**Product**
A motor-driven rotary axis with a self-centring chuck, for CNC engraving machines.

**Who needs it, and why**
- Small workshops that engrave and mill round and square parts, and now turn them by hand between cuts.
- About 800 a year. Middle price: dearer than hobby kits, well below toolroom dividing heads.

**Work**
- Centres round and square bar from 3 to 40 mm with one key, and rings by bores from 40 to 110 mm.
- Passes 20 mm bar through the spindle.
- Work up to 15 kg; long work gets a tailstock.
- Cutting force up to 300 N on bar, 100 N on rings up to 130 mm across.

**Targets**
- Holds 12 N m at the spindle with power on.
- Commanded steps of 0.1° or finer, with the driver at eight microsteps.
- Turns at up to 150 rpm.
- Run-out on the chuck body 0.03 mm at most.
- Length along the spindle 290 mm at most.
- Mass 16 kg at most, so that one person can lift it.
- Open jaws clear the table by 10 mm through a full turn.

**Must fit**
- Tailstock: centre height 100 ± 0.1 mm.
- Table: slots for M8 T-bolts, 30 mm apart, square to the spindle.
- Machine's driver: two-phase stepper, 48 V, up to 6 A a phase.
- Other plain-back 130 mm chucks: recess 100 H6, 3.5 mm deep, three or four M8 screws on 115 mm.
- Users' 10 mm square chuck key, pulled to 60 N m.

**Environment**
- Chips and coolant spray, inside the machine's enclosure, which guards moving parts.

**Maker**
A machine-accessory firm with its own turning, milling and grinding. Within reach are foundries, forges, extruders, sheet cutters, moulders, gear cutters, heat treaters, platers and component dealers.

---

## What the cut asks of the spindle

A 300 N cut on 40 mm bar gives 300 × 0.020 = 6 N m. A 100 N cut on a 130 mm ring gives 6.5 N m. The 12 N m holding target therefore leaves a reserve of nearly two. For bending, I take the cut and the 15 kg work together, about 450 N at the ends of the jaws; work whose weight lies further out gets the tailstock.

## From motor torque to 12 N m

The driver calls for a stepper. A NEMA 34 motor of 4.5 N m draws 5.5 A, within the driver's 6 A. Coupled directly it misses the torque, its 1.8° step divided by eight is 0.225°, and it blocks the bar's way through the spindle.

A worm gear would hold without power. At 40:1, however, 150 rpm needs 6,000 rpm from the motor, and its backlash would show when the cut reverses.

A toothed belt runs fast enough, with little backlash. At 2:1 it holds only 9 N m. At 6:1, with the same 20-tooth motor pulley, the large pulley grows to 191 mm and nearly touches the table. I choose 3:1 with 20 and 60 teeth: 13.5 N m, 0.075° a microstep and 450 rpm at the motor.

The belt has 5 mm pitch and is 15 mm wide. Its pull at full holding torque is 4.5 / 0.0159 = 283 N, with eight teeth in mesh on the small pulley. A 94-tooth belt sets the centres at 131 mm.

## Folding the motor beside the housing

With the motor behind the pulleys, its 82 mm body would bring the length to about 345 mm. I turn it forwards, beside the housing, with both pulleys at the rear. The length is then 263 mm, from the spindle's tail to the jaws' ends.

An 8 mm aluminium plate joins motor and housing. Its slots let the motor slide 5 mm each way to tension the belt.

Left open, the belt would run in chips and coolant, so a cover of 1.5 mm aluminium sheet closes in both pulleys. Its skirt laps over the plate's edge, and two screws from above hold it. The plate is 104 mm high, to reach past the large pulley's 99 mm flanges. The spindle's tail stands 2 mm out of the cover, so coolant that runs through the bore drips off outside.

## A hollow spindle on two sealed bearings

The bore is 23 mm. At the pulley the spindle is 38 mm, and its keyway leaves 2.5 mm of wall above the bore, so I go no wider.

The bearings have 40 mm bores and stand 71.5 mm apart. The load acts 132 mm in front of the front one, which carries 450 × (132 + 71.5) / 71.5 = 1.28 kN, a small share of a static rating of about 10 kN. Sealed deep-groove bearings will do, and they need no greasing. Stress in the spindle at the relief behind its shoulder is about 11 MPa; three times that at the notch is still far below C45's fatigue strength, about 200 MPa.

The front outer ring rests on a shoulder and the rear one on a circlip. A lock nut pushes the rear inner ring forwards through a 6 mm spacer, which clears the outer ring. This removes the end play. I estimate 300 N of preload, and about 200 N more when the aluminium housing warms by 30 K. Both need testing.

## A housing that leaves room for the bolts

The housing weighs about 2.8 kg in aluminium. In iron it would take the product to about 18.5 kg, so aluminium it is.

The head is 96 mm wide and the foot 115 mm. Straight sides would leave a ledge of 9.5 mm, too narrow for a 13 mm nut. A 74 mm waist widens it to 20.5 mm, with 30 mm of height above. Six open slots match the table.

## One key, four jaws

Three jaws can't centre square bar, and four independent jaws need four adjustments. I use four jaws on one spiral scroll.

The key turns a 10-tooth bevel pinion against 36 teeth on the scroll's back. The spiral's pitch is 7 mm, so one turn of the key moves the jaws 1.9 mm. Its lead angle is under 3°, below the 5.7° at which a friction of 0.1 would let go, so the grip holds. Each jaw's teeth lie a quarter pitch on from the last one's, so dots number jaws and guides.

Holding 12 N m on 40 mm bar at a friction of 0.15 takes 12 / (0.020 × 0.15) = 4 kN in all. I estimate 6 kN a jaw at 60 N m on the key. The pinion's teeth then carry 60 / 0.0103 = 5.8 kN, so pinions and jaws are case-hardened.

## Getting the chuck to run true

A separate flange joins spindle and chuck. It spares turning the spindle from 130 mm bar, and its spigot and face can be ground last, while it runs on its own bearings.

The chuck's M8 x 25 screws enter from behind, where only 17.5 mm lies between housing and flange. Each hole is therefore turned to the top. There the screw's head passes 5 mm above the housing.

## Making 800 a year

- **Housing:** sawn from an extrusion, so one section runs its whole length. The bores widen towards the front and are cut in one set-up.
- **Motor plate:** laser-cut at one thickness, with milled slots and two tapped holes in its top edge.
- **Belt cover:** laser-cut sheet, with a skirt bent from one strip and welded round the back.
- **Spindle, flange, spacer, retaining pins:** turned. Spindle journals are ground in one holding, with reliefs at shoulder and thread.
- **Chuck body and cover:** sand-cast iron, then machined. The body is a cup round a hub, which would waste much bar. Its guides are open at both ends for the cutter.
- **Scroll:** turned and milled from tempered 42CrMo4, then nitrided, so no quench distorts the spiral.
- **Pinions:** turned, broached and milled, then hardened and ground.
- **Jaws:** milled from bar, limit lines included, and hardened; their guides are ground.

Motor, belt, pulleys, bearings, seal, lock nut, circlip, oiler, keys, screws and washers are bought.

## Order of assembly

1. Press the oiler into the chuck body, then add scroll, pinions, retaining pins and cover. Wind in the jaws in order.
2. Press the front bearing onto the spindle. Fit circlip and rear bearing in the housing, then press in the spindle from the front.
3. Fit spacer and lock nut, set the preload and press in the seal.
4. Add motor plate and large pulley. Screw on the flange and grind it running.
5. Mount the chuck and grind the jaws under load.
6. Fit the motor with its pulley, lay on the belt, tension it and tighten. Slide on the belt cover and screw it down.

## Check against the brief

| Target | Verdict |
|---|---|
| Bar 3 to 40 mm | met: the jaws close to 2 mm, and two teeth or more still mesh at 56 mm |
| Bores 40 to 110 mm | met: 35 to 128 mm |
| 20 mm bar through | met: 23 mm at the narrowest |
| 15 kg work, 300 N and 100 N cuts | met in bearing load and holding torque; grip and stiffness to be tested |
| Hold 12 N m | 13.5 N m by the drawn motor's rating, at full current; the spray-proof motor must give at least 4 N m, and the belt's rating has to be checked against its 283 N pull |
| Step 0.1° | met as commanded, 0.075°; accuracy under load to be tested |
| 150 rpm | to be tested: motor torque at 450 rpm |
| Run-out 0.03 mm | to be tested |
| Length 290 mm | met: 263 mm, belt cover included |
| Mass 16 kg | 13.9 kg as drawn; 2.1 kg is left for a heavier motor, to be weighed |
| Table clearance 10 mm | met at the jaws' widest working place, 20.5 mm. Not met when they are wound out past 77 mm, and past 97 mm, where the scroll no longer holds them, they strike the table: the chuck needs an outward stop, which isn't in the model yet |
| Centre height 100 ± 0.1 mm | 100 mm nominal; 30 K of warming adds 0.07 mm, which leaves 0.03 mm upwards for boring, off a foot milled flat; to be tested on made housings, cold and warm |
| Table and driver fit | met: 9 mm slots 30 mm apart take M8 bolts, and the two-phase motor draws 5.5 A of 6 A; the spray-proof one must keep to that |
| Fit of other chucks | met in holes, depth and spigot: at 100.005 mm the spigot could be 0.005 mm tight, so its upper limit is 100.000 mm. That leaves the grinder 0.010 mm, from 99.990 mm up; to be tested |
| Key at 60 N m | socket drawn at 10 mm, without play for the key, so it needs a plus tolerance; the key's clearance and the strength to be tested |
| Chips and coolant | shaft seal, chuck cover and belt cover fitted; what spray gets in at the belt cover's gaps is to be tested. Not met at the motor, which must be a spray-proof one, at a higher price; its make has to be chosen, and its length, mass and torque worked out |
| Middle price | not costed; parts and work have to be priced before release |

Some weak spots come from my own choices:

- At the loosest fit, the chuck has 0.032 mm of play on its spigot. That alone could exceed the run-out target, so the chuck is clocked true before its screws are tightened.
- With the power off, the chuck can be turned by hand.
- The jaws have no outward stop, and the user must keep two teeth in mesh. Wound out too far, a jaw can be thrown or drop the work. Each jaw therefore has a line on both sides that reaches the chuck's rim at 56 mm, and the manual forbids holding work with the line further out. That doesn't prevent it, so the hazard stays open until a removable stop for the jaws is designed.
- The jaw guides are open to chips, so the chuck must be stripped and greased, about twice a year.
- At 60 N m I estimate 615 MPa in the case of a pinion's tooth, and 70 to 110 MPa in the iron guide ribs. Both need a proof test.

The model that follows doesn't yet show the spray-proof motor or the jaws' outward stop, and both hold up the release.

design.py (build123d, millimetres) builds the pieces and their assembly, and ends with product, the parts list, where each made piece names the folder of its shop programs. Its other words: bodies: what moves as one, the first standing still; joins: how the copies of a body hold; joints: a tree, each at 0 in the pose drawn; flexible: thin and springy; stops: copies that meet at the end of a range; couples: gears, screws, belts and cables; cables: drawn only; order: each copy with the way it comes from, and how far; show: about six seconds of the product at work; stands: false if it is held, hung or bolted down; mounted: what a wall, door or bench holds; comes_out: pulls right out; part_of: the larger machine; carries: the load of its use; yearly: how many are made in a year; spec: the ratings, loads, sizes and flows of such a product; harnesses: wires and cables with their ends, holds and runs, cut to length; tolerances: datums, sizes and fits that matter, by piece. Part 1 of 2:

FILE: design.py
"""Belt-driven CNC rotary axis with a four-jaw scroll chuck. Stations (_X) run along the spindle from the housing's rear face."""
from math import acos, asin, atan, cos, degrees, pi, radians, sin, tan

from build123d import *


# Housing
CENTRE_H, POSE = 100, 141.5
HOUSING_L, HOUSING_W, HOUSING_H, CORNER_R = 100, 96, 146, 10
WAIST_W, WAIST_H, FOOT_W, FOOT_T = 74, 55, 115, 25
SLOT_W, SLOT_PITCH, SLOT_DEPTH = 9, 30, 19.5  # for M8 T-bolts
SECTION_HALF = [(FOOT_W / 2, 0, 0), (FOOT_W / 2, FOOT_T, 1), (WAIST_W / 2, FOOT_T, 1), (WAIST_W / 2, WAIST_H, 3),
                (HOUSING_W / 2, WAIST_H, 5), (HOUSING_W / 2, HOUSING_H, CORNER_R)]
SECTION = SECTION_HALF + [(-y, z, r) for y, z, r in reversed(SECTION_HALF)]  # y, z, corner radius

# Bearings and spindle: a sealed 6008 and 6908 lie back to back; the lock nut draws them against the housing's shoulder and circlip
BEARING_BORE, FRONT_D, FRONT_W, FRONT_X, REAR_D, REAR_W, REAR_X = 40, 68, 15, 77, 62, 12, 7
JOURNAL_D, REAR_JOURNAL_D, BORE_GRIP = BEARING_BORE + 0.01, BEARING_BORE - 0.01, 0.015  # k5; g5, so that the nut can move the ring; housing fit M6
SHOULDER_X, SPACER_BORE, SPACER_D, SPACER_L = FRONT_X + FRONT_W, BEARING_BORE + 0.1, 46.5, 6
CLIP_X, CLIP_D, CLIP_T, CLIP_SLOT = REAR_X + REAR_W, 65, 2, 2.15  # DIN 472 circlip 62
NECK_D, NOSE_X, TAIL_X, SPINDLE_BORE = 50, 120, -46, 23
REGISTER_PLAY = 0.01  # of the ground seats for pulley, flange and chuck
SEAL_D, SEAL_W, SEAL_X, SEAL_GRIP, SEAL_LEAD_D, SEAL_LEAD = 72, 8, 93, 0.25, 46.4, 1.2  # DIN 3760 AS, with its lead-ins on shaft and bore
SEAT_D, KEY_W, KEY_H, KEY_L, KEY_X, KEY_SINK, KEY_RISE = 38, 10, 8, 22, -27.5, 5, 3.3  # DIN 6885 keyed shaft 38
NUT_THREAD, NUT_PITCH, NUT_D, NUT_W, NUT_X = 40, 1.5, 58, 14, REAR_X - SPACER_L
RELIEF_X, RELIEF_W, RELIEF_D = NUT_X - 2, 3, 37.7
NOSE_PCD, NOSE_SCREWS, NOSE_TAP = 37, 6, 14  # M6

# Belt drive: HTD 5M, 470 long, 3 to 1
BELT_PITCH, BELT_TEETH, BELT_W, BELT_X, BELT_BACK, BELT_LAND = 5, 94, 15, -24, 1.17, 0.57
BELT_TOOTH = [(0.58, 1.94), (1.07, 1.6), (1.44, 0.97), (1.76, 0)]  # half a tooth: along the belt, below the land
LARGE_TEETH, SMALL_TEETH, CENTRES = 60, 20, 131.12
LARGE_R, SMALL_R = (teeth * BELT_PITCH / (2 * pi) for teeth in (LARGE_TEETH, SMALL_TEETH))
RUN_ANGLE = asin((LARGE_R - SMALL_R) / CENTRES)
RUN = CENTRES * cos(RUN_ANGLE)
GROOVE_DEPTH, GROOVE_R, GROOVE_FLARE, TIP_R = 2.16, 1.55, 15, 0.45  # HTD 5M grooves
LARGE_FACE, RIM_D, RIM_T, RIM_FLARE = 16, 99, 1.5, 0.5
LARGE_HUB_D, LARGE_HUB_L, SMALL_FACE, SMALL_HUB_D, SMALL_HUB_L = 56, 7, 17, 28, 9

# Motor (NEMA 34) and its plate (NEMA 34 mount, slotted for belt tension)
MOTOR_W, MOTOR_L, MOTOR_FLANGE, MOTOR_FRONT, MOTOR_REAR, MOTOR_NOTCH = 86, 82, 9.5, 16.5, 17.5, 16
MOTOR_HOLES, MOTOR_THREAD, PILOT_D, SHAFT_D, SHAFT_L = 69.6, 6, 73, 14, 37  # ordered with its holes tapped: the screws end in the flange, without nuts
MOTOR_KEY, MOTOR_KEY_L, MOTOR_KEY_X, MOTOR_KEY_SINK, MOTOR_KEY_RISE = 5, 25, -19.5, 3, 2.3  # DIN 6885 keyed shaft 14
LEAD_X = MOTOR_L - MOTOR_REAR / 2
PLATE_T, PLATE_H, PLATE_START, PLATE_END = 8, 104, -52, 179  # reaches past the large pulley's flanges, to carry the belt cover
WASHER_D, WASHER_T = 13.5, 2.5
PLATE_OUTLINE = [(PLATE_END, -PLATE_H / 2, CORNER_R), (PLATE_END, PLATE_H / 2, CORNER_R),
                 (PLATE_START, PLATE_H / 2, CORNER_R), (PLATE_START, -PLATE_H / 2, CORNER_R)]
PLATE_BORE, PILOT_SLOT, TAKE_UP = NUT_D + 2, PILOT_D + 0.3, 10
PLATE_SCREWS, PLATE_TAP = [(y, z) for y in (-37, 37) for z in (-30, 30)], 15  # M6
MOTOR_SCREWS = [(CENTRES + i * MOTOR_HOLES / 2, j * MOTOR_HOLES / 2) for i in (-1, 1) for j in (-1, 1)]

# Belt cover: hangs on the motor plate's top edge, with play at its ends and below; the spindle's tail passes through it
GUARD_T, GUARD_L, GUARD_PLAY, GUARD_BORE, GUARD_SCREWS, GUARD_TAP = 1.5, 44, 0.5, 41, (0, 127), 7.5  # M4

# Chuck flange: back plate for a plain-back 130 chuck, spigot 100, M8 on 115, drilled for three or four screws
FLANGE_X, FLANGE_D, FLANGE_T, FLANGE_HUB_D, FLANGE_HUB_L = 117.5, 128, 10, 65, 7
RECESS_D, RECESS_DEPTH, SPIGOT_H, CHUCK_PCD, CHUCK_TAP = 100, 3.5, 3, 115, 18
CHUCK_SCREWS, SPARE_HOLES = (90, 210, 330), (0, 180, 270)
NOSE_HEAD_X = 124

# Chuck: heights (_Z) run from its back face
CHUCK_X, CHUCK_D, CHUCK_L, CHUCK_BORE = FLANGE_X + FLANGE_T, 130, 63, 30
CAVITY_D, CEILING_Z, HUB_D, HUB_Z = 98, 47.4, 46, 7.5
GUIDE_W, GUIDE_Z, RIB_GAP, RIB_Z, RIB_T = 17, 43, 10, 51.5, 8.5
JAW_ANGLES, PINION_ANGLES = (45, 135, 225, 315), (0, 180)
PLAY, CLOSE_PLAY = 0.05, 0.03  # in the chuck's running fits, and in those that centre the work
OILER_R, OILER_D, OILER_L, OILER_GRIP, OIL_WAY = 25, 6, 6, 0.02, 3  # DIN 3410 F ball oiler in the face, over the scroll's hub
MARK_D, MARK_PITCH, GUIDE_MARK, JAW_MARK = 2, 3, (54, 12.5), 45  # one to four dots number each guide and its jaw
COVER_PCD, COVER_TAP, SKIRT_D, NOTCH_W = 38, 7.5, 56, 14
PIN_AT, PIN_D, PIN_L, PIN_HEAD_D, PIN_HEAD_H, PIN_THREAD_L, PIN_Z = (55, 12.5), 4.9, 28, 8, 3, 8, 3.5
PIN_HOLE, PIN_TAP = PIN_Z + PIN_L + 1, PIN_Z + PIN_THREAD_L + 2

# Pinion: lengths run from the chuck's axis
PINION_Z, PINION_D, PINION_END, PINION_MOUTH, SOCKET, SOCKET_DRILL = 22.5, 28, 63.5, 30.5, 10, 10.3
SOCKET_DEPTH, SOCKET_R, PINION_NECK_D = 12, 0.6, 16
STUB_D, STUB_END, TOE, HEEL, PINION_NECK, PIN_GROOVE_W, PIN_GROOVE_D = 12, 15.5, 31, 43, 2, 5.1, 19.8
PINION_TEETH, SCROLL_TEETH, PRESSURE_ANGLE, ADDENDUM, BACKLASH = 10, 36, 25, 0.8, 0.2  # straight bevel, stub teeth
MODULE = 2 * HEEL / SCROLL_TEETH
PITCH_CONE = atan(PINION_TEETH / SCROLL_TEETH)
MODULE_ANGLE = MODULE * cos(PITCH_CONE) / HEEL  # what one module spans, seen from the cones' apex
PINION_TIP_R = HEEL * tan(PITCH_CONE + ADDENDUM * MODULE_ANGLE)
TOE_RELIEF = 0.45  # the tip cone falls this much more toward the toe, to clear the scroll's round roots

# Scroll
SCROLL_D, SCROLL_BACK_Z, SCROLL_THRUST_Z, FLOOR_Z, CREST_Z = 97.4, 37.5, 34.3, 43.8, CEILING_Z - PLAY
BAND_IN, BAND_OUT, FLANK_ANGLE, ROOT_R = TOE - 0.5, HEEL + 0.5, 26, 1
VEE_CONE = PITCH_CONE + atan(MODULE_ANGLE * pi / 4 / tan(radians(FLANK_ANGLE)))  # where the flanks of a gap would meet
SPIRAL_R, SPIRAL_PITCH, SPIRAL_TURNS, RIDGE_W, RIDGE_FILLET = 25.3, 7, 3.25, 3.4, 0.5
SPIRAL_END = round(360 * SPIRAL_TURNS)  # it runs out at the rim

# Jaws: lengths run from the gripping face
JAW_L, JAW_W, JAW_TIP_W, JAW_OPEN = 51, GUIDE_W - CLOSE_PLAY, 2, 12
JAW_LAST = 28  # for bar of 2.5 to 40 and bores to 128; up to this radius each jaw has two teeth or more in the spiral
LIMIT_X, LIMIT_W, LIMIT_DEPTH = (CHUCK_D ** 2 - JAW_W ** 2) ** 0.5 / 2 - JAW_LAST, 1, 0.4  # a line on both sides of each jaw, at the chuck's rim when the jaw stands at JAW_LAST
JAW_FILLET = 0.5  # in the guide grooves and at the roots of the teeth
STEP_Z, STEP_H, STEP_CHAMFER, RISER_R = 72, 8.5, 0.6, (37, 17.5)  # risers and gripping faces are ground as a set, under load in the mounted chuck
JAW_TOP_Z, JAW_SOLE_Z, TOOTH_Z = STEP_Z + 2 * STEP_H, CEILING_Z + JAW_FILLET, FLOOR_Z + RIDGE_FILLET
SERRATION_W, SERRATION_DEPTH, SERRATION_RISES = 1.2, 1, (0, 5.5)
BITE_Z = [JAW_TOP_Z - 6 * k for k in range(1, 5)]  # grooves across the gripping face
TOOTH_W, TOOTH_BACK_R, TOOTH_FACE_R = 3.4, 23, 49  # crescents that clear every turn of the spiral


def polar(r, angle):
    return Vector(r * cos(radians(angle)), r * sin(radians(angle)))


def rounded(corners):
    """A polygon from (x, y) or (x, y, corner radius)."""
    with BuildSketch() as outline:
        Polygon(*[corner[:2] for corner in corners], align=None)
        for x, y, *radius in corners:
            if any(radius):
                fillet(outline.vertices().sort_by_distance((x, y, 0))[0], *radius)
    return outline.sketch


def turned(profile):
    """A solid of revolution about z from (diameter, z) or (diameter, z, corner radius)."""
    with BuildPart() as solid:
        with BuildSketch(Plane.XZ):
            add(rounded([(d / 2, *rest) for d, *rest in profile]))
        revolve(axis=Axis.Z)
    return solid.part


def ring(bore, outside, width):
    with BuildPart() as part:
        with BuildSketch():
            Circle(outside / 2)
            Circle(bore / 2, mode=Mode.SUBTRACT)
        extrude(amount=width)
    return part.part


def drilled(d, depth, tap=0, tap_depth=0):
    """The room of a blind hole with its drill point, from z = 0 along +z."""
    mouth = [(tap, 0), (tap, tap_depth), (d, tap_depth)] if tap else [(d, 0)]
    return turned([(0, 0), *mouth, (d, depth), (0, depth + d / 2 * tan(radians(20)))])


def vee_groove(root_r, flare, height):
    """Corners of half a round-rooted groove, as (along its middle from the root's centre, across)."""
    a = radians(flare)
    return (-root_r * sin(a), root_r * cos(a)), (height, root_r / cos(a) + height * tan(a))


def groove_section(root_r, flare, height):
    (x0, y0), (x1, y1) = vee_groove(root_r, flare, height)
    with BuildSketch() as section:
        with BuildLine():
            Polyline((x0, y0), (x1, y1), (x1, -y1), (x0, -y0))
            ThreePointArc((x0, -y0), (-root_r, 0), (x0, y0))
        make_face()
    return section.sketch


HOUSING_BORE = [(REAR_D - BORE_GRIP, 0), (REAR_D - BORE_GRIP, CLIP_X), (CLIP_D, CLIP_X), (CLIP_D, CLIP_X + CLIP_SLOT), (REAR_D - BORE_GRIP, CLIP_X + CLIP_SLOT),
                (REAR_D - BORE_GRIP, FRONT_X), (FRONT_D - BORE_GRIP, FRONT_X), (FRONT_D - BORE_GRIP, SEAL_X), (SEAL_D, SEAL_X),
                (SEAL_D, HOUSING_L - SEAL_LEAD), (SEAL_D + 2 * SEAL_LEAD * tan(radians(30)), HOUSING_L)]


def make_housing():
    with BuildPart() as housing:
        with BuildSketch(Plane.YZ):
            add(rounded(SECTION))
        extrude(amount=HOUSING_L)
        with Locations(Plane.YZ.location * Pos(0, CENTRE_H)):
            add(turned([(0, 0), *HOUSING_BORE, (0, HOUSING_L)]), mode=Mode.SUBTRACT)
            with Locations(*PLATE_SCREWS):
                add(drilled(5, PLATE_TAP + 4, 6, PLATE_TAP), mode=Mode.SUBTRACT)
        with BuildSketch():
            with Locations((HOUSING_L / 2, 0)), GridLocations(SLOT_PITCH, FOOT_W, 3, 2):
                SlotOverall(2 * SLOT_DEPTH, SLOT_W, rotation=90)
        extrude(amount=FOOT_T + 1, mode=Mode.SUBTRACT)
    return housing.part


def make_motor_plate():
    with BuildPart() as plate:
        with BuildSketch():
            add(rounded(PLATE_OUTLINE))
            Circle(PLATE_BORE / 2, mode=Mode.SUBTRACT)
            with Locations((CENTRES, 0)):
                SlotCenterToCenter(TAKE_UP, PILOT_SLOT, mode=Mode.SUBTRACT)
            with Locations(*MOTOR_SCREWS):
                SlotCenterToCenter(TAKE_UP, 6.6, mode=Mode.SUBTRACT)
        extrude(amount=PLATE_T)
        with Locations(*[Location(at, (180, 0, 0)) for at in PLATE_SCREWS]):
            CounterSinkHole(3.3, 6.72, counter_sink_angle=90)
        with Locations(*[Location((y, PLATE_H / 2, PLATE_T / 2), (90, 0, 0)) for y in GUARD_SCREWS]):
            add(drilled(3.3, GUARD_TAP + 1.5, 4, GUARD_TAP), mode=Mode.SUBTRACT)
    return plate.part


def make_belt_cover():
    """Its back lies on z = 0; its skirt laps over the motor plate's edge."""
    with BuildPart() as cover:
        for wall, start, mode in ((GUARD_T, 0, Mode.ADD), (0, GUARD_T, Mode.SUBTRACT)):
            with BuildSketch(Plane.XY.offset(start)):
                with Locations(((PLATE_START + PLATE_END) / 2, -GUARD_PLAY / 2)):
                    RectangleRounded(PLATE_END - PLATE_START + 2 * (GUARD_PLAY + wall), PLATE_H + GUARD_PLAY + 2 * wall, CORNER_R + wall)
            extrude(amount=GUARD_L, mode=mode)
        Cylinder(GUARD_BORE / 2, 3 * GUARD_T, mode=Mode.SUBTRACT)
        with Locations(*[Location((y, PLATE_H / 2, GUARD_L - PLATE_T / 2), (90, 0, 0)) for y in GUARD_SCREWS]):
            Cylinder(2.25, 4 * GUARD_T, mode=Mode.SUBTRACT)
    return cover.part


SEAT_X, SEAT, NECK = BELT_X + LARGE_FACE / 2 + RIM_T, SEAT_D - REGISTER_PLAY, NECK_D - REGISTER_PLAY
SPINDLE_PROFILE = [(SEAT - 2, TAIL_X), (SEAT, TAIL_X + 1), (SEAT, SEAT_X), (NUT_THREAD, SEAT_X + 1), (NUT_THREAD, RELIEF_X), (RELIEF_D, RELIEF_X),
                   (RELIEF_D, RELIEF_X + RELIEF_W), (BEARING_BORE - 0.6, RELIEF_X + RELIEF_W), (REAR_JOURNAL_D, RELIEF_X + RELIEF_W + 1),
                   (REAR_JOURNAL_D, CLIP_X + 1), (BEARING_BORE - 0.4, CLIP_X + 2), (BEARING_BORE - 0.4, FRONT_X - 2), (JOURNAL_D, FRONT_X - 1),
                   (JOURNAL_D, SHOULDER_X - 2), (BEARING_BORE - 1, SHOULDER_X - 2), (BEARING_BORE - 1, SHOULDER_X),
                   (NECK - 1, SHOULDER_X), (NECK, SHOULDER_X + 0.5), (NECK, NOSE_X - 4), (SEAL_LEAD_D, NOSE_X)]


def make_spindle():
    with BuildPart() as spindle:
        add(turned(SPINDLE_PROFILE + [(SPINDLE_BORE + 2, NOSE_X), (SPINDLE_BORE, NOSE_X - 1), (SPINDLE_BORE, TAIL_X + 1.7), (SPINDLE_BORE + 2, TAIL_X)]))
        with BuildSketch(Plane.YZ.offset(SEAT_D / 2 - KEY_SINK)):
            with Locations((0, KEY_X)):
                SlotOverall(KEY_L, KEY_W, rotation=90)
        extrude(amount=KEY_H, mode=Mode.SUBTRACT)
        with Locations(Location((0, 0, NOSE_X), (180, 0, 0))), PolarLocations(NOSE_PCD / 2, NOSE_SCREWS):
            add(drilled(5, NOSE_TAP + 3, 6, NOSE_TAP), mode=Mode.SUBTRACT)
    return spindle.part


def make_inner_spacer():
    return ring(SPACER_BORE, SPACER_D, SPACER_L)


FLANGE_HUB_X, FLANGE_BORE, SPIGOT_D = FLANGE_X - FLANGE_HUB_L, SPINDLE_BORE + 1, RECESS_D - REGISTER_PLAY
FLANGE_BACK = [(FLANGE_HUB_D - 1, FLANGE_HUB_X), (FLANGE_HUB_D, FLANGE_HUB_X + 0.5), (FLANGE_HUB_D, FLANGE_X), (FLANGE_D - 1, FLANGE_X), (FLANGE_D, FLANGE_X + 0.5)]
FLANGE_FRONT = [(FLANGE_D, CHUCK_X - 0.5), (FLANGE_D - 1, CHUCK_X), (SPIGOT_D, CHUCK_X), (SPIGOT_D, CHUCK_X + SPIGOT_H - 0.3), (SPIGOT_D - 0.6, CHUCK_X + SPIGOT_H)]


def make_chuck_flange():
    with BuildPart() as flange:
        add(turned(FLANGE_BACK + FLANGE_FRONT + [(FLANGE_BORE, CHUCK_X + SPIGOT_H), (FLANGE_BORE, NOSE_X), (NECK_D, NOSE_X), (NECK_D, FLANGE_HUB_X + 0.5), (NECK_D + 1, FLANGE_HUB_X)]))
        with Locations((0, 0, CHUCK_X + SPIGOT_H)):
            with Locations(*[polar(CHUCK_PCD / 2, a) for a in CHUCK_SCREWS + SPARE_HOLES]):
                Hole(4.5)
            with PolarLocations(NOSE_PCD / 2, NOSE_SCREWS):
                CounterBoreHole(3.3, 5.5, CHUCK_X + SPIGOT_H - NOSE_HEAD_X)
    return flange.part


PIN_PLACES = [Vector(*PIN_AT).rotate(Axis.Z, a) for a in PINION_ANGLES]
COVER_SCREWS = [polar(COVER_PCD / 2, a) for a in CHUCK_SCREWS]
BODY_OUTSIDE = [(CHUCK_D - 1.6, 0), (CHUCK_D, 0.8), (CHUCK_D, CHUCK_L - 1), (CHUCK_D - 2, CHUCK_L)]
HUB = HUB_D - CLOSE_PLAY


def dots(number, place):
    """The row of dots that numbers a jaw or its guide."""
    return [(place * Pos(MARK_PITCH * (k - (number - 1) / 2))).position for k in range(number)]


GUIDE_DOTS = [at for k, a in enumerate(JAW_ANGLES) for at in dots(k + 1, Rot(0, 0, a) * Pos(*GUIDE_MARK, CHUCK_L))]
DOT = [(0, 0), (MARK_D, 0), (0, -MARK_D / 2)]


def make_chuck_body():
    with BuildPart() as body:
        add(turned(BODY_OUTSIDE + [(CHUCK_BORE, CHUCK_L), (CHUCK_BORE, HUB_Z), (HUB, HUB_Z), (HUB, CEILING_Z), (CAVITY_D, CEILING_Z),
                                   (CAVITY_D, RECESS_DEPTH), (RECESS_D, RECESS_DEPTH), (RECESS_D, 0.4), (RECESS_D + 0.8, 0)]))
        for angle in JAW_ANGLES:  # jaw guides, each with two ribs
            with BuildSketch(Plane.YZ.rotated((0, 0, angle))):
                with Locations((0, GUIDE_Z)):
                    Rectangle(GUIDE_W, CHUCK_L, align=(Align.CENTER, Align.MIN))
                with Locations((0, RIB_Z + RIB_T / 2)), GridLocations(GUIDE_W, 0, 2, 1):
                    Rectangle(GUIDE_W - RIB_GAP, RIB_T, mode=Mode.SUBTRACT)
            extrude(amount=CHUCK_D / 2 + 1, mode=Mode.SUBTRACT)
        with Locations(*[Rot(0, 0, a) * Location((CHUCK_D / 2, 0, PINION_Z), (0, 90, 0)) for a in PINION_ANGLES]):
            CounterSinkHole(PINION_D / 2, PINION_MOUTH / 2, CHUCK_D / 2 - HEEL, counter_sink_angle=90)
            Hole(STUB_D / 2, CHUCK_D / 2)
        with Locations(*[polar(CHUCK_PCD / 2, a) for a in CHUCK_SCREWS]):
            add(drilled(6.8, CHUCK_TAP + 4, 8, CHUCK_TAP), mode=Mode.SUBTRACT)
        with Locations(*PIN_PLACES):
            add(drilled(5, PIN_HOLE, 6, PIN_TAP), mode=Mode.SUBTRACT)
            Cylinder(PIN_HEAD_D / 2 + 0.5, 2 * PIN_Z, mode=Mode.SUBTRACT)
        with Locations((0, 0, HUB_Z)), Locations(*COVER_SCREWS):
            add(drilled(2.5, COVER_TAP + 2, 3, COVER_TAP), mode=Mode.SUBTRACT)
        with Locations(Location((OILER_R, 0, CHUCK_L), (180, 0, 0))):
            add(drilled(OILER_D, OILER_L + 1), mode=Mode.SUBTRACT)
            add(drilled(OIL_WAY, CHUCK_L - CEILING_Z + 1), mode=Mode.SUBTRACT)
        with Locations(*GUIDE_DOTS):
            add(turned(DOT), mode=Mode.SUBTRACT)
    return body.part


def spiral(offset, angle):
    """A point beside the ridge's middle line, and the centre of its arc. The spiral is the involute of an octagon."""
    middle = (angle // 45 + 0.5) * 45
    centre = polar(SPIRAL_PITCH / 16 / sin(pi / 8), middle + 90)
    return centre + polar(SPIRAL_R + offset + SPIRAL_PITCH * middle / 360, angle), centre


SCROLL_BAND = [(2 * r, PINION_Z + r * tan(PITCH_CONE - ADDENDUM * MODULE_ANGLE)) for r in (BAND_IN, BAND_OUT)]
GAP_PLANE = Plane((0, 0, PINION_Z), x_dir=(sin(VEE_CONE), 0, -cos(VEE_CONE)), z_dir=(cos(VEE_CONE), 0, sin(VEE_CONE)))
GAP_FROM, GAP_TO, GAP_ROOT = BAND_IN, BAND_OUT + 3, ROOT_R / sin(radians(FLANK_ANGLE))


def make_scroll():
    with BuildPart() as gap:
        with BuildSketch(GAP_PLANE.offset(GAP_FROM)):
            with Locations((GAP_ROOT, 0)):
                add(groove_section(ROOT_R, FLANK_ANGLE, 3.8))
        extrude(amount=GAP_TO - GAP_FROM)
    blank_d = SCROLL_D + SPIRAL_PITCH
    with BuildPart() as scroll:
        add(turned([(HUB_D, FLOOR_Z), (HUB_D, SCROLL_THRUST_Z), (2 * BAND_IN, SCROLL_THRUST_Z, 0.5), *SCROLL_BAND,
                    (2 * BAND_OUT, SCROLL_BACK_Z, 0.8), (blank_d, SCROLL_BACK_Z), (blank_d, FLOOR_Z)]))
        with PolarLocations(0, SCROLL_TEETH):
            add(gap.part, mode=Mode.SUBTRACT)
        with BuildSketch(Plane.XY.offset(FLOOR_Z)):
            with BuildLine():
                for side in (-RIDGE_W / 2, RIDGE_W / 2):
                    for a in range(0, SPIRAL_END, 45):
                        ThreePointArc(*[spiral(side, a + step)[0] for step in (0, 20, 45)])
                for a, way in ((0, -1), (SPIRAL_END, 1)):  # round noses lead the teeth in
                    TangentArc(spiral(-RIDGE_W / 2, a)[0], spiral(RIDGE_W / 2, a)[0], tangent=polar(way, a + 90))
            make_face()
        extrude(amount=CREST_Z - FLOOR_Z, dir=(0, 0, 1))
        fillet([e for e in scroll.edges().filter_by_position(Axis.Z, FLOOR_Z - 0.01, FLOOR_Z + 0.01) if not e.is_closed], RIDGE_FILLET)
        Cylinder(SCROLL_D / 2, 2 * CHUCK_L, mode=Mode.INTERSECT)
    return scroll.part


def pinion_flank():
    """Three points of an involute flank at the heel, from the base circle to beyond the tip; the gap's middle is the x axis."""
    pitch_r, alpha = MODULE * PINION_TEETH / 2, radians(PRESSURE_ANGLE)
    base_r = pitch_r * cos(alpha)
    start = (pi * MODULE / 2 + BACKLASH) / (2 * pitch_r) - (tan(alpha) - alpha)
    return [polar(r, degrees(start + tan(acos(base_r / r)) - acos(base_r / r))) for r in (base_r, pitch_r + 0.4, PINION_TIP_R + 0.2)]


PINION_PROFILE = [(STUB_D - 1, STUB_END), (STUB_D - PLAY, STUB_END + 0.5), (STUB_D - PLAY, TOE, 0.5), (2 * (PINION_TIP_R * TOE / HEEL - TOE_RELIEF), TOE), (2 * PINION_TIP_R, HEEL),
                  (PINION_NECK_D, HEEL, 0.95), (PINION_NECK_D, HEEL + PINION_NECK, 0.95), (PINION_D - PLAY, HEEL + PINION_NECK),
                  (PINION_D - PLAY, PIN_AT[0] - PIN_GROOVE_W / 2), (PIN_GROOVE_D, PIN_AT[0] - PIN_GROOVE_W / 2, 2.5),
                  (PIN_GROOVE_D, PIN_AT[0] + PIN_GROOVE_W / 2, 2.5), (PINION_D - PLAY, PIN_AT[0] + PIN_GROOVE_W / 2),
                  (PINION_D - PLAY, PINION_END - 2), (21, PINION_END)]
SOCKET_MOUTH = 15.5


def make_pinion():
    base, middle, tip = pinion_flank()
    with BuildSketch() as section:
        with BuildLine():
            ThreePointArc(base, middle, tip)
            Polyline(tip, (tip.X + 1, tip.Y), (tip.X + 1, 0))
            ThreePointArc(base, Vector(base.X, 0) + polar(base.Y, 135), (base.X - base.Y, 0))
            mirror(about=Plane.XZ)
        make_face()
    gap = loft([Pos(0, 0, z) * scale(section.sketch, z / HEEL, about=(0, 0, 0)) for z in (TOE - 0.5, HEEL + 0.5)])
    with BuildPart() as pinion:
        add(turned([(0, STUB_END), *PINION_PROFILE, (SOCKET_MOUTH, PINION_END), (0, PINION_END - SOCKET_MOUTH / 2)]))
        with PolarLocations(0, PINION_TEETH, 180 / PINION_TEETH):
            add(gap, mode=Mode.SUBTRACT)
        with Locations(Location((0, 0, PINION_END), (180, 0, 0))):
            add(drilled(SOCKET_DRILL, SOCKET_DEPTH + 3), mode=Mode.SUBTRACT)
        with BuildSketch(Plane.XY.offset(PINION_END)):
            RectangleRounded(SOCKET, SOCKET, SOCKET_R)  # for a 10 square chuck key
        extrude(amount=-SOCKET_DEPTH, mode=Mode.SUBTRACT)
    return pinion.part


PIN_PROFILE = [(PIN_D - 1, PIN_L), (PIN_D, PIN_L - 0.5), (PIN_D, PIN_THREAD_L + 0.6), (6, PIN_THREAD_L), (6, 1.5), (4.6, 1.5), (4.6, 0),
               (PIN_HEAD_D, 0), (PIN_HEAD_D, -PIN_HEAD_H)]
PIN_SLOT_W, PIN_SLOT_DEPTH = 1.2, 1.5


def make_retaining_pin():
    with BuildPart() as pin:
        add(turned([(0, PIN_L), *PIN_PROFILE, (0, -PIN_HEAD_H)]))
        with Locations((0, 0, -PIN_HEAD_H)):
            Box(2 * PIN_HEAD_D, PIN_SLOT_W, 2 * PIN_SLOT_DEPTH, mode=Mode.SUBTRACT)
    return pin.part


COVER_D, SKIRT_BORE, SKIRT_Z, NOTCH_Z = CAVITY_D - 0.3, HUB_D + 0.3, SCROLL_THRUST_Z - 0.1, PINION_Z - NOTCH_W / 2


def make_chuck_cover():
    """Shuts the gears in; its skirt keeps the scroll against the body."""
    with BuildPart() as cover:
        add(turned([(CHUCK_BORE, RECESS_DEPTH), (COVER_D, RECESS_DEPTH), (COVER_D, HUB_Z), (SKIRT_D, HUB_Z), (SKIRT_D, SKIRT_Z),
                    (SKIRT_BORE, SKIRT_Z), (SKIRT_BORE, HUB_Z), (CHUCK_BORE, HUB_Z)]))
        with BuildSketch(Plane.XY.offset(NOTCH_Z)):
            Rectangle(COVER_D, NOTCH_W)
        extrude(amount=SKIRT_Z, mode=Mode.SUBTRACT)
        with Locations(*[Pos(at) * Location((0, 0, RECESS_DEPTH), (180, 0, 0)) for at in COVER_SCREWS]):
            CounterSinkHole(1.7, 3.36, HUB_Z - RECESS_DEPTH, counter_sink_angle=90)
    return cover.part


JAW_NOSE = (JAW_W - JAW_TIP_W) / 2
JAW_SHUT, JAW_WEB, TOOTH_LINE = JAW_TIP_W / 2, RIB_GAP - 2 * JAW_FILLET, SPIRAL_PITCH / (2 * pi)
JAW_PLAN = [(0, JAW_TIP_W / 2), (0, -JAW_TIP_W / 2), (JAW_NOSE, -JAW_W / 2), (JAW_L, -JAW_W / 2), (JAW_L, JAW_W / 2), (JAW_NOSE, JAW_W / 2)]
JAW_DOTS = Pos(JAW_MARK, 0, STEP_Z) * Rot(0, 0, 90)


def jaw_teeth(number):
    """The middle of each whole tooth. Each jaw's first one lies a quarter pitch further out than the last jaw's, so they are fed in as numbered."""
    first = (SPIRAL_R + SPIRAL_PITCH * (JAW_ANGLES[0] / 360 + 0.5) - JAW_OPEN) % SPIRAL_PITCH + (number - 1) * SPIRAL_PITCH / 4
    return [first + k * SPIRAL_PITCH for k in range(int((JAW_L - TOOTH_W / 2 - first) / SPIRAL_PITCH) + 1)]


def make_jaw(number):
    with BuildSketch() as tooth:
        with Locations((TOOTH_W / 2 - TOOTH_BACK_R, TOOTH_LINE)):
            Circle(TOOTH_BACK_R)
        with Locations((-TOOTH_W / 2 - TOOTH_FACE_R, TOOTH_LINE)):
            Circle(TOOTH_FACE_R, mode=Mode.SUBTRACT)
    with BuildPart() as jaw:
        with BuildSketch(Plane.XY.offset(JAW_SOLE_Z)):
            Polygon(*JAW_PLAN, align=None)
        extrude(amount=JAW_TOP_Z - JAW_SOLE_Z)
        with BuildSketch(Plane.XY.offset(TOOTH_Z)):
            with Locations(*[(x, 0) for x in jaw_teeth(number)]):
                add(tooth.sketch)
            Polygon(*JAW_PLAN, align=None, mode=Mode.INTERSECT)
        extrude(amount=JAW_SOLE_Z - TOOTH_Z)
        fillet(jaw.edges().filter_by(GeomType.CIRCLE).group_by(Axis.Z)[-1], JAW_FILLET)
        with BuildSketch(Plane.YZ):
            with Locations((0, RIB_Z + RIB_T / 2)), GridLocations(JAW_W + JAW_WEB, 0, 2, 1):
                RectangleRounded(JAW_W, RIB_T + CLOSE_PLAY, JAW_FILLET)
        extrude(amount=JAW_L, mode=Mode.SUBTRACT)
        for k, r in enumerate(RISER_R):
            with Locations((-JAW_SHUT, 0, STEP_Z + k * STEP_H)):
                add(turned([(2 * r, 0), (3 * JAW_L, 0), (3 * JAW_L, STEP_H), (2 * (r - STEP_CHAMFER), STEP_H), (2 * r, STEP_H - STEP_CHAMFER)]), mode=Mode.SUBTRACT)
                with Locations(*[(0, 0, rise) for rise in SERRATION_RISES]):
                    add(ring(2 * (r - SERRATION_DEPTH), 3 * JAW_L, SERRATION_W), mode=Mode.SUBTRACT)
        chamfer(jaw.faces().sort_by(Axis.X)[-1].edges().sort_by(Axis.Z)[-1], STEP_CHAMFER)
        with Locations(*dots(number, JAW_DOTS)):
            add(turned(DOT), mode=Mode.SUBTRACT)
        with Locations(*[(LIMIT_X, side * JAW_W / 2, STEP_Z) for side in (-1, 1)]):
            Box(LIMIT_W, 2 * LIMIT_DEPTH, 2 * (STEP_Z - CHUCK_L), mode=Mode.SUBTRACT)
        with Locations(*[(0, 0, z + SERRATION_W / 2) for z in BITE_Z]):
            Box(2 * SERRATION_DEPTH, JAW_W, SERRATION_W, mode=Mode.SUBTRACT)
    return jaw.part


# Bought parts

def motor_section():
    with BuildSketch() as section:
        Rectangle(MOTOR_W, MOTOR_W)
        with GridLocations(MOTOR_W, MOTOR_W, 2, 2):
            RectangleRounded(2 * MOTOR_NOTCH, 2 * MOTOR_NOTCH, 9, mode=Mode.SUBTRACT)
        fillet([v for v in section.vertices() if max(abs(v.X), abs(v.Y)) > MOTOR_W / 2 - 0.1], 4)
    return section.sketch


def make_motor_caps():
    with BuildPart() as caps:
        with BuildSketch():
            RectangleRounded(MOTOR_W, MOTOR_W, 4)
            with GridLocations(MOTOR_HOLES, MOTOR_HOLES, 2, 2):
                Circle(MOTOR_THREAD / 2, mode=Mode.SUBTRACT)
        extrude(amount=MOTOR_FLANGE)
        for z, length in ((MOTOR_FLANGE, MOTOR_FRONT - MOTOR_FLANGE), (MOTOR_L - MOTOR_REAR, MOTOR_REAR)):
            with BuildSketch(Plane.XY.offset(z)):
                add(motor_section())
            extrude(amount=length)
        chamfer(caps.edges().group_by(Axis.Z)[-1], 0.8)
        Cylinder(PILOT_D / 2, 4)
        Cylinder(SHAFT_D / 2 + 0.05, 2 * MOTOR_FRONT - 2, mode=Mode.SUBTRACT)
        with Locations(Location((-MOTOR_W / 3, MOTOR_W / 2, 4), (90, 0, 0))):
            Cylinder(2.5, 2, mode=Mode.SUBTRACT)  # dimple in the front cap
    return caps.part


def make_motor_stator():
    with BuildPart() as stator:
        with BuildSketch(Plane.XY.offset(MOTOR_FRONT)):
            add(motor_section())
        extrude(amount=MOTOR_L - MOTOR_FRONT - MOTOR_REAR)
    return stator.part


def make_motor_shaft():
    with BuildPart() as shaft:
        add(turned([(0, -SHAFT_L), (SHAFT_D - 1.6, -SHAFT_L), (SHAFT_D, 0.8 - SHAFT_L), (SHAFT_D, MOTOR_FRONT - 1.1), (0, MOTOR_FRONT - 1.1)]))
        with BuildSketch(Plane.YZ.offset(SHAFT_D / 2 - MOTOR_KEY_SINK)):
            with Locations((0, MOTOR_KEY_X)):
                SlotOverall(MOTOR_KEY_L, MOTOR_KEY, rotation=90)
        extrude(amount=MOTOR_KEY, mode=Mode.SUBTRACT)
    return shaft.part


SMALL_SCREW_Z, LARGE_SCREW_Z = (SMALL_FACE + SMALL_HUB_L) / 2, (LARGE_FACE + LARGE_HUB_L) / 2 + RIM_T


def make_pulley(teeth, face, hub_d, hub_l, screw_z, bore, key_w, key_rise, flanged=False):
    """z = 0 is the middle of the belt. One set screw stands over the keyway, the other square to it."""
    tip_d = teeth * BELT_PITCH / pi - 2 * BELT_LAND
    flange = [(0, 0), (tip_d + 0.2, 0), (RIM_D, RIM_FLARE), (RIM_D, RIM_FLARE + RIM_T), (tip_d, RIM_T), (0, RIM_T)]
    with BuildPart() as pulley:
        with BuildSketch() as disc:
            Circle(tip_d / 2)
            with PolarLocations(tip_d / 2 - GROOVE_DEPTH + GROOVE_R, teeth):
                add(groove_section(GROOVE_R, GROOVE_FLARE, 1), mode=Mode.SUBTRACT)
            fillet([v for v in disc.vertices() if Vector(v).length > tip_d / 2 - 0.01], TIP_R)
        extrude(amount=face / 2, both=True)
        for side in (-1, 1) if flanged else ():
            add(turned([(d, side * (face / 2 + z)) for d, z in flange]))
        with Locations((0, 0, screw_z)):
            Cylinder(hub_d / 2, hub_l)
            for turn in ((0, 90, 0), (-90, 0, 0)):
                Cylinder(2.5, hub_d, rotation=turn, align=(Align.CENTER, Align.CENTER, Align.MIN), mode=Mode.SUBTRACT)
        with BuildSketch():
            Circle(bore / 2)
            Rectangle(bore / 2 + key_rise, key_w, align=(Align.MIN, Align.CENTER))
        extrude(amount=face + hub_l, both=True, mode=Mode.SUBTRACT)
    return pulley.part


def make_small_pulley():
    return make_pulley(SMALL_TEETH, SMALL_FACE, SMALL_HUB_D, SMALL_HUB_L, SMALL_SCREW_Z, SHAFT_D, MOTOR_KEY, MOTOR_KEY_RISE)


def make_large_pulley():
    return make_pulley(LARGE_TEETH, LARGE_FACE, LARGE_HUB_D, LARGE_HUB_L, LARGE_SCREW_Z, SEAT_D, KEY_W, KEY_RISE, flanged=True)


def on_belt(s, h):
    """The point s along the pitch line, clockwise from the top of the large pulley, and h outside it."""
    lean, wrap = degrees(RUN_ANGLE), SMALL_R * (pi - 2 * RUN_ANGLE)
    if s < RUN:
        return polar(LARGE_R + h, 90 - lean) + polar(s, -lean)
    if s < RUN + wrap:
        return Vector(CENTRES, 0) + polar(SMALL_R + h, 90 - lean - degrees((s - RUN) / SMALL_R))
    if s < 2 * RUN + wrap:
        return polar(LARGE_R + h, lean - 90) + polar(2 * RUN + wrap - s, lean)
    return polar(LARGE_R + h, lean - 90 - degrees((s - 2 * RUN - wrap) / LARGE_R))


def make_belt():
    wrap, length = SMALL_R * (pi - 2 * RUN_ANGLE), BELT_TEETH * BELT_PITCH
    first = RUN + wrap / 2 - radians(POSE) * LARGE_R  # a tooth that lies in step with both pulleys
    tooth = [(-u, depth) for u, depth in reversed(BELT_TOOTH)] + BELT_TOOTH
    back = [on_belt(s, BELT_BACK) for s in (0, RUN, RUN + wrap / 2, RUN + wrap, 2 * RUN + wrap, RUN + (wrap + length) / 2)]
    with BuildPart() as belt:
        with BuildSketch():
            with BuildLine():
                Line(back[:2])
                ThreePointArc(back[1:4])
                Line(back[3:5])
                ThreePointArc(back[4], back[5], back[0])
            make_face()
            Polygon(*[on_belt((first - k * BELT_PITCH - u) % length, -BELT_LAND - depth) for k in range(BELT_TEETH) for u, depth in tooth],
                    align=None, mode=Mode.SUBTRACT)
        extrude(amount=BELT_W / 2, both=True)
    return belt.part


def make_bearing(outside, width):
    """Its inner ring, and its outer ring in one with the two sunk seals and the row of balls."""
    race_d, inner_d, seal_d = (BEARING_BORE + share * (outside - BEARING_BORE) for share in (0.22, 0.32, 0.76))
    race = [(inner_d, 0.7 * width), (race_d, width / 2, width / 4), (inner_d, 0.3 * width)]
    return (turned([(inner_d, 0), (BEARING_BORE, 0), (BEARING_BORE, width), (inner_d, width), *race]),
            turned([(inner_d, 0.5), (seal_d, 0.5), (seal_d, 0), (outside, 0, 0.6), (outside, width, 0.6), (seal_d, width), (seal_d, width - 0.5), (inner_d, width - 0.5), *race]))


def make_circlip():
    with BuildPart() as clip:
        with BuildSketch():
            Circle(CLIP_D / 2)
            with Locations((1.1, 0)):
                Circle(CLIP_D / 2 - 4.4, mode=Mode.SUBTRACT)
            with PolarLocations(CLIP_D / 2 - 4.3, 2, -15, 60):  # lugs for the pliers
                Circle(3)
                Circle(1.25, mode=Mode.SUBTRACT)
            Rectangle(CLIP_D, 8, align=(Align.MIN, Align.CENTER), mode=Mode.SUBTRACT)
        extrude(amount=CLIP_T)
    return clip.part


def make_seal():
    """The air side, with the dust lip, lies on z = 0. Its rubber skin and its main lip are drawn unsqueezed."""
    return turned([(SEAL_D - 1, 0), (SEAL_D + SEAL_GRIP, 0.8), (SEAL_D + SEAL_GRIP, SEAL_W - 0.8), (SEAL_D - 1, SEAL_W), (SEAL_D - 5, SEAL_W), (SEAL_D - 5, 2.2),
                   (NECK_D + 5, 2.2), (NECK_D + 5, SEAL_W - 0.5), (NECK_D + 3.6, SEAL_W - 0.5), (NECK_D - 2 * SEAL_GRIP, 5.8), (NECK_D + 3, 2.2),
                   (NECK, 0.8), (NECK, 0.3), (NECK_D + 3, 0)])


def make_lock_nut():
    with BuildPart() as nut:
        add(turned([(NUT_THREAD, 0), (NUT_D - 6, 0), (NUT_D, 3), (NUT_D, NUT_W), (NUT_THREAD, NUT_W)]))
        with PolarLocations(NUT_D / 2, 3, 60):
            Box(5, 6, 3 * NUT_W, mode=Mode.SUBTRACT)  # spanner slots
        with Locations((0, 0, 8)), PolarLocations(NUT_D / 2, 3):
            Cylinder(3, 2, rotation=(0, 90, 0), mode=Mode.SUBTRACT)  # locking screws, a little sunk
    return nut.part


def make_oiler():
    """The cup with the ball that shuts it; its mouth lies on z = 0."""
    with BuildPart() as oiler:
        add(turned([(0, -1), (2.6, -1), (3.4, 0), (OILER_D + OILER_GRIP, 0), (OILER_D + OILER_GRIP, 1 - OILER_L), (OILER_D - 0.5, -OILER_L), (2, -OILER_L), (2, -4), (0, -4)]))
        with Locations((0, 0, -1.8)):
            Sphere(1.5)
    return oiler.part


def make_key(width, height, length):
    with BuildPart() as key:
        with BuildSketch():
            SlotOverall(length, width)
        extrude(amount=height)
        chamfer(key.edges().filter_by(Plane.XY), 0.3)
    return key.part


def make_screw(d, length, hexagon, head=None):
    """A socket screw with its shank toward -z. The head is a cap (its diameter), "sunk", or none."""
    if head == "sunk":
        top, crown = 0, [(d, -0.62 * d), (2.24 * d, 0)]
    elif head:
        top, crown = d, [(d, 0), (head, 0), (head, 0.9 * d), (head - 0.2 * d, d)]
    else:
        top, crown = 0, [(d, 0)]
    with BuildPart() as screw:
        add(turned([(0, -length), (0.8 * d, -length), (d, 0.1 * d - length), *crown, (0, top)]))
        with BuildSketch(Plane.XY.offset(top)):
            RegularPolygon(hexagon / 2, 6, major_radius=False)
        extrude(amount=-0.5 * d, mode=Mode.SUBTRACT)
    return screw.part

AXIS = Pos(0, 0, CENTRE_H) * Plane.YZ.location  # z along the spindle, x toward the motor
MOTOR = AXIS * Pos(CENTRES, 0)
ROTOR_POSE = POSE * LARGE_TEETH / SMALL_TEETH
ROTOR = MOTOR * Rot(0, 0, ROTOR_POSE)
SPINDLE = AXIS * Rot(0, 0, POSE)
CHUCK = SPINDLE * Pos(0, 0, CHUCK_X)
FLIP = Rot(180, 0, 0)
SMALL_PULLEY, LARGE_PULLEY = ROTOR * Pos(0, 0, BELT_X), SPINDLE * Pos(0, 0, BELT_X) * FLIP

if __name__ == "__main__":
    (front_inner, front_outer), (rear_inner, rear_outer) = make_bearing(FRONT_D, FRONT_W), make_bearing(REAR_D, REAR_W)
    pinion, pin = make_pinion(), make_retaining_pin()
    plate_screw, cover_screw, set_screw = make_screw(6, 20, 4, "sunk"), make_screw(3, 10, 2, "sunk"), make_screw(5, 5, 2.5)
    motor_screw, nose_screw, chuck_screw = make_screw(6, 20, 5, 10), make_screw(6, 16, 5, 10), make_screw(8, 25, 6, 13)
    guard_screw = make_screw(4, 8, 3, 7)
    jaw_places = [CHUCK * Rot(0, 0, a) * Pos(JAW_OPEN, 0) for a in JAW_ANGLES]
    set_screw_places = [pulley * Rot(0, 0, a) * Location((d / 2 + rise + 5, 0, z), (0, 90, 0))
                        for pulley, d, z, key in ((SMALL_PULLEY, SHAFT_D, SMALL_SCREW_Z, MOTOR_KEY - MOTOR_KEY_SINK), (LARGE_PULLEY, SEAT, LARGE_SCREW_Z, KEY_H - KEY_SINK))
                        for a, rise in ((0, key), (90, 0))]
    assembly = Compound(children=[
        Location() * make_housing(),  # Housing-1
        AXIS * Pos(0, 0, -PLATE_T) * make_motor_plate(),  # Motor plate-1
        *[AXIS * Pos(y, z, -PLATE_T) * FLIP * plate_screw for y, z in PLATE_SCREWS],  # Plate screw
        AXIS * Pos(0, 0, FRONT_X) * front_outer,  # Bearing outer ring-1
        AXIS * Pos(0, 0, FRONT_X) * front_inner,  # Bearing inner ring-1
        AXIS * Pos(0, 0, REAR_X) * rear_outer,  # Rear bearing outer ring-1
        AXIS * Pos(0, 0, REAR_X) * rear_inner,  # Rear bearing inner ring-1
        AXIS * Pos(0, 0, CLIP_X) * make_circlip(),  # Circlip-1
        AXIS * Pos(0, 0, NUT_X) * make_inner_spacer(),  # Inner spacer-1
        AXIS * Pos(0, 0, SEAL_X + SEAL_W) * FLIP * make_seal(),  # Shaft seal-1
        SPINDLE * make_spindle(),  # Spindle-1
        SPINDLE * Location((SEAT_D / 2 - KEY_SINK, 0, KEY_X), (0, 90, 0)) * make_key(KEY_W, KEY_H, KEY_L),  # Spindle key-1
        LARGE_PULLEY * make_large_pulley(),  # Large pulley-1
        AXIS * Pos(0, 0, NUT_X) * FLIP * make_lock_nut(),  # Lock nut-1
        MOTOR * make_motor_caps(),  # Motor caps-1
        MOTOR * make_motor_stator(),  # Motor stator-1
        ROTOR * make_motor_shaft(),  # Motor shaft-1
        *[AXIS * Pos(y, z, -PLATE_T) * FLIP * ring(6.5, WASHER_D, WASHER_T) for y, z in MOTOR_SCREWS],  # Washer
        *[AXIS * Pos(y, z, -PLATE_T - WASHER_T) * FLIP * motor_screw for y, z in MOTOR_SCREWS],  # Motor screw
        ROTOR * Location((SHAFT_D / 2 - MOTOR_KEY_SINK, 0, MOTOR_KEY_X), (0, 90, 0)) * make_key(MOTOR_KEY, MOTOR_KEY, MOTOR_KEY_L),  # Motor key-1
        SMALL_PULLEY * make_small_pulley(),  # Small pulley-1
        *[place * set_screw for place in set_screw_places],  # Set screw
        AXIS * Pos(0, 0, BELT_X) * make_belt(),  # Belt-1
        AXIS * Pos(0, 0, -GUARD_L) * make_belt_cover(),  # Belt cover-1
        *[AXIS * Location((y, PLATE_H / 2 + GUARD_T, -PLATE_T / 2), (-90, 0, 0)) * guard_screw for y in GUARD_SCREWS],  # Belt cover screw
        SPINDLE * make_chuck_flange(),  # Chuck flange-1
        *[SPINDLE * Pos(0, 0, NOSE_HEAD_X) * at * nose_screw for at in PolarLocations(NOSE_PCD / 2, NOSE_SCREWS)],  # Nose screw
        *[CHUCK * Pos(polar(CHUCK_PCD / 2, a)) * Pos(0, 0, -FLANGE_T) * FLIP * chuck_screw for a in CHUCK_SCREWS],  # Chuck screw
        CHUCK * make_chuck_body(),  # Chuck body-1
        CHUCK * Pos(OILER_R, 0, CHUCK_L) * make_oiler(),  # Oiler-1
        CHUCK * make_scroll(),  # Scroll-1
        *[CHUCK * Rot(0, 0, a) * Location((0, 0, PINION_Z), (0, 90, 0)) * pinion for a in PINION_ANGLES],  # Pinion
        *[CHUCK * Pos(at) * Pos(0, 0, PIN_Z) * pin for at in PIN_PLACES],  # Retaining pin
        CHUCK * make_chuck_cover(),  # Chuck cover-1
        *[CHUCK * Pos(at) * Pos(0, 0, RECESS_DEPTH) * FLIP * cover_screw for at in COVER_SCREWS],  # Cover screw
        jaw_places[0] * make_jaw(1),  # Jaw A-1
        jaw_places[1] * make_jaw(2),  # Jaw B-1
        jaw_places[2] * make_jaw(3),  # Jaw C-1
        jaw_places[3] * make_jaw(4),  # Jaw D-1
    ])


def copies(name, count):
    return [f"{name}-{k + 1}" for k in range(count)]


def thread(d, pitch, start, end, male=False):
    return {"male": male, "d": d, "pitch": pitch, "from": list(start), "to": list(end)}


def outward(angle, pose=POSE):
    """A radial way on a shaft, in the product's frame."""
    return [0, *list(polar(1, pose + angle))[:2]]


def hub_threads(bore, hub_d, z):
    return [thread(5, 0.8, (i * bore / 2, j * bore / 2, z), (i * hub_d / 2, j * hub_d / 2, z)) for i, j in ((1, 0), (0, 1))]


def bearing(number, outside, width, grams):
    return {"bought": f"deep groove ball bearing {number}-2RS C3, {BEARING_BORE} x {outside} x {width}, sealed and greased",
            "material": "bearing steel 100Cr6", "finish": "ground steel", "grams": grams}


def made(folder, material, finish, **more):
    return {"folder": folder, "material": material, "finish": finish, **more}


FRONT, REAR, ON_AXIS = [1, 0, 0], [-1, 0, 0], [0, 0, CENTRE_H]
STEPPER = "NEMA 34 stepper motor 86 x 82, keyed shaft 14, flange tapped M6, 4.5 N m, 5.5 A"
PHASE_AMPS, LEADS = 5.5, {"A+": "black", "A-": "green", "B+": "red", "B-": "blue"}
JAWS = {f"Jaw {letter}": angle for letter, angle in zip("ABCD", JAW_ANGLES)}
BEVEL_RATIO, JAW_RATIO = -PINION_TEETH / SCROLL_TEETH, -SPIRAL_PITCH / 360
JAW_RANGE = [JAW_SHUT - JAW_OPEN, CHUCK_D / 2 - JAW_NOSE - JAW_OPEN]
KEY_RANGE = [(r - JAW_OPEN) / (BEVEL_RATIO * JAW_RATIO) for r in (JAW_SHUT, JAW_LAST)]  # no stop at the open end

product = {
    "name": "CNC rotary axis with a 130 mm four-jaw chuck",
    "yearly": 800,
    "pieces": {
        "Housing": made("housing", "aluminium 6063-T6", "aluminium"),
        "Motor plate": made("motor_plate", "aluminium 6061-T6", "aluminium"),
        "Belt cover": made("belt_cover", "aluminium 5754", "aluminium"),
        "Spindle": made("spindle", "steel C45", "steel"),
        "Inner spacer": made("inner_spacer", "steel C45", "steel"),
        "Chuck flange": made("chuck_flange", "steel C45", "steel"),
        "Chuck body": made("chuck_body", "cast iron GJL-300", "steel", threads=[thread(6, 1, (at.X, at.Y, PIN_Z), (at.X, at.Y, PIN_TAP)) for at in PIN_PLACES]),
        "Scroll": made("scroll", "alloy steel 42CrMo4", "steel"),
        "Pinion": made("pinion", "case-hardening steel 16MnCr5", "steel"),
        "Retaining pin": made("retaining_pin", "free-cutting steel 11SMnPb30", "blackened steel", threads=[thread(6, 1, (0, 0, 1.5), (0, 0, PIN_THREAD_L), male=True)]),
        "Chuck cover": made("chuck_cover", "cast iron", "steel"),
        **{name: made(name.lower().replace(" ", "_"), "case-hardening steel 16MnCr5", "steel") for name in JAWS},
        "Bearing outer ring": bearing(6008, FRONT_D, FRONT_W, 130),
        "Bearing inner ring": bearing(6008, FRONT_D, FRONT_W, 65),
        "Rear bearing outer ring": bearing(6908, REAR_D, REAR_W, 72),
        "Rear bearing inner ring": bearing(6908, REAR_D, REAR_W, 40),
        "Circlip": {"bought": "bore circlip DIN 472 62 x 2, groove 65 x 2.15", "material": "spring steel", "finish": "blackened spring steel", "grams": 12, "flexible": True},
        "Shaft seal": {"bought": "rotary shaft seal 50 x 72 x 8, type AS, nbr", "material": "rubber", "finish": "black rubber", "grams": 37},
        "Oiler": {"bought": "press-in ball oiler DIN 3410 F, 6 x 6", "material": "brass", "finish": "brass", "grams": 1},
        "Spindle key": {"bought": "parallel key DIN6885 A 10 x 8 x 22, steel C45", "material": "steel C45", "finish": "bright steel", "grams": 12},
        "Motor key": {"bought": "parallel key DIN6885 A 5 x 5 x 25, steel C45", "material": "steel C45", "finish": "bright steel", "grams": 4.7},
        "Lock nut": {"bought": "precision lock nut M40 x 1.5, 58 x 14, radial screws", "material": "alloy steel 42CrMo4", "finish": "blackened steel", "grams": 143,
                     "threads": [thread(NUT_THREAD, NUT_PITCH, (0, 0, 0), (0, 0, NUT_W))]},
        "Motor caps": {"bought": STEPPER, "material": "die-cast aluminium", "finish": "aluminium", "grams": 400,
                       "threads": [thread(MOTOR_THREAD, 1, (y - CENTRES, z, 0), (y - CENTRES, z, MOTOR_FLANGE)) for y, z in MOTOR_SCREWS]},
        "Motor stator": {"bought": STEPPER, "material": "laminated steel", "finish": "black paint", "grams": 1850},
        "Motor shaft": {"bought": STEPPER, "material": "stainless steel 303", "finish": "ground steel", "grams": 60},
        "Small pulley": {"bought": "timing pulley HTD 5M, 20 teeth, 15 mm belt, bore 14, keyway, no flanges", "material": "aluminium 6061", "finish": "aluminium", "grams": 32,
                         "threads": hub_threads(SHAFT_D, SMALL_HUB_D, SMALL_SCREW_Z)},
        "Large pulley": {"bought": "timing pulley HTD 5M, 60 teeth, 15 mm belt, bore 38, keyway, two flanges", "material": "aluminium 6061", "finish": "aluminium", "grams": 310,
                         "threads": hub_threads(SEAT_D, LARGE_HUB_D, LARGE_SCREW_Z)},
        "Belt": {"bought": "timing belt round-tooth 5 mm, 15 wide, endless, 470 long, 94 teeth", "material": "rubber", "finish": "black rubber", "grams": 24},
        "Plate screw": {"bought": "ISO10642 M6x20", "finish": "blackened steel"},
        "Motor screw": {"bought": "ISO4762 M6x20", "finish": "blackened steel"},
        "Washer": {"bought": "wedge-lock washer pair M6, wide, DIN 25201, 6.5 x 13.5 x 2.5", "material": "steel", "finish": "zinc steel", "grams": 2},
        "Nose screw": {"bought": "ISO4762 M6x16", "finish": "blackened steel"},
        "Chuck screw": {"bought": "ISO4762 M8x25", "finish": "blackened steel"},
        "Cover screw": {"bought": "ISO10642 M3x10", "finish": "blackened steel"},
        "Belt cover screw": {"bought": "ISO4762 M4x8", "finish": "blackened steel"},
        "Set screw": {"bought": "ISO4026 M5x5", "finish": "blackened steel"},
    },
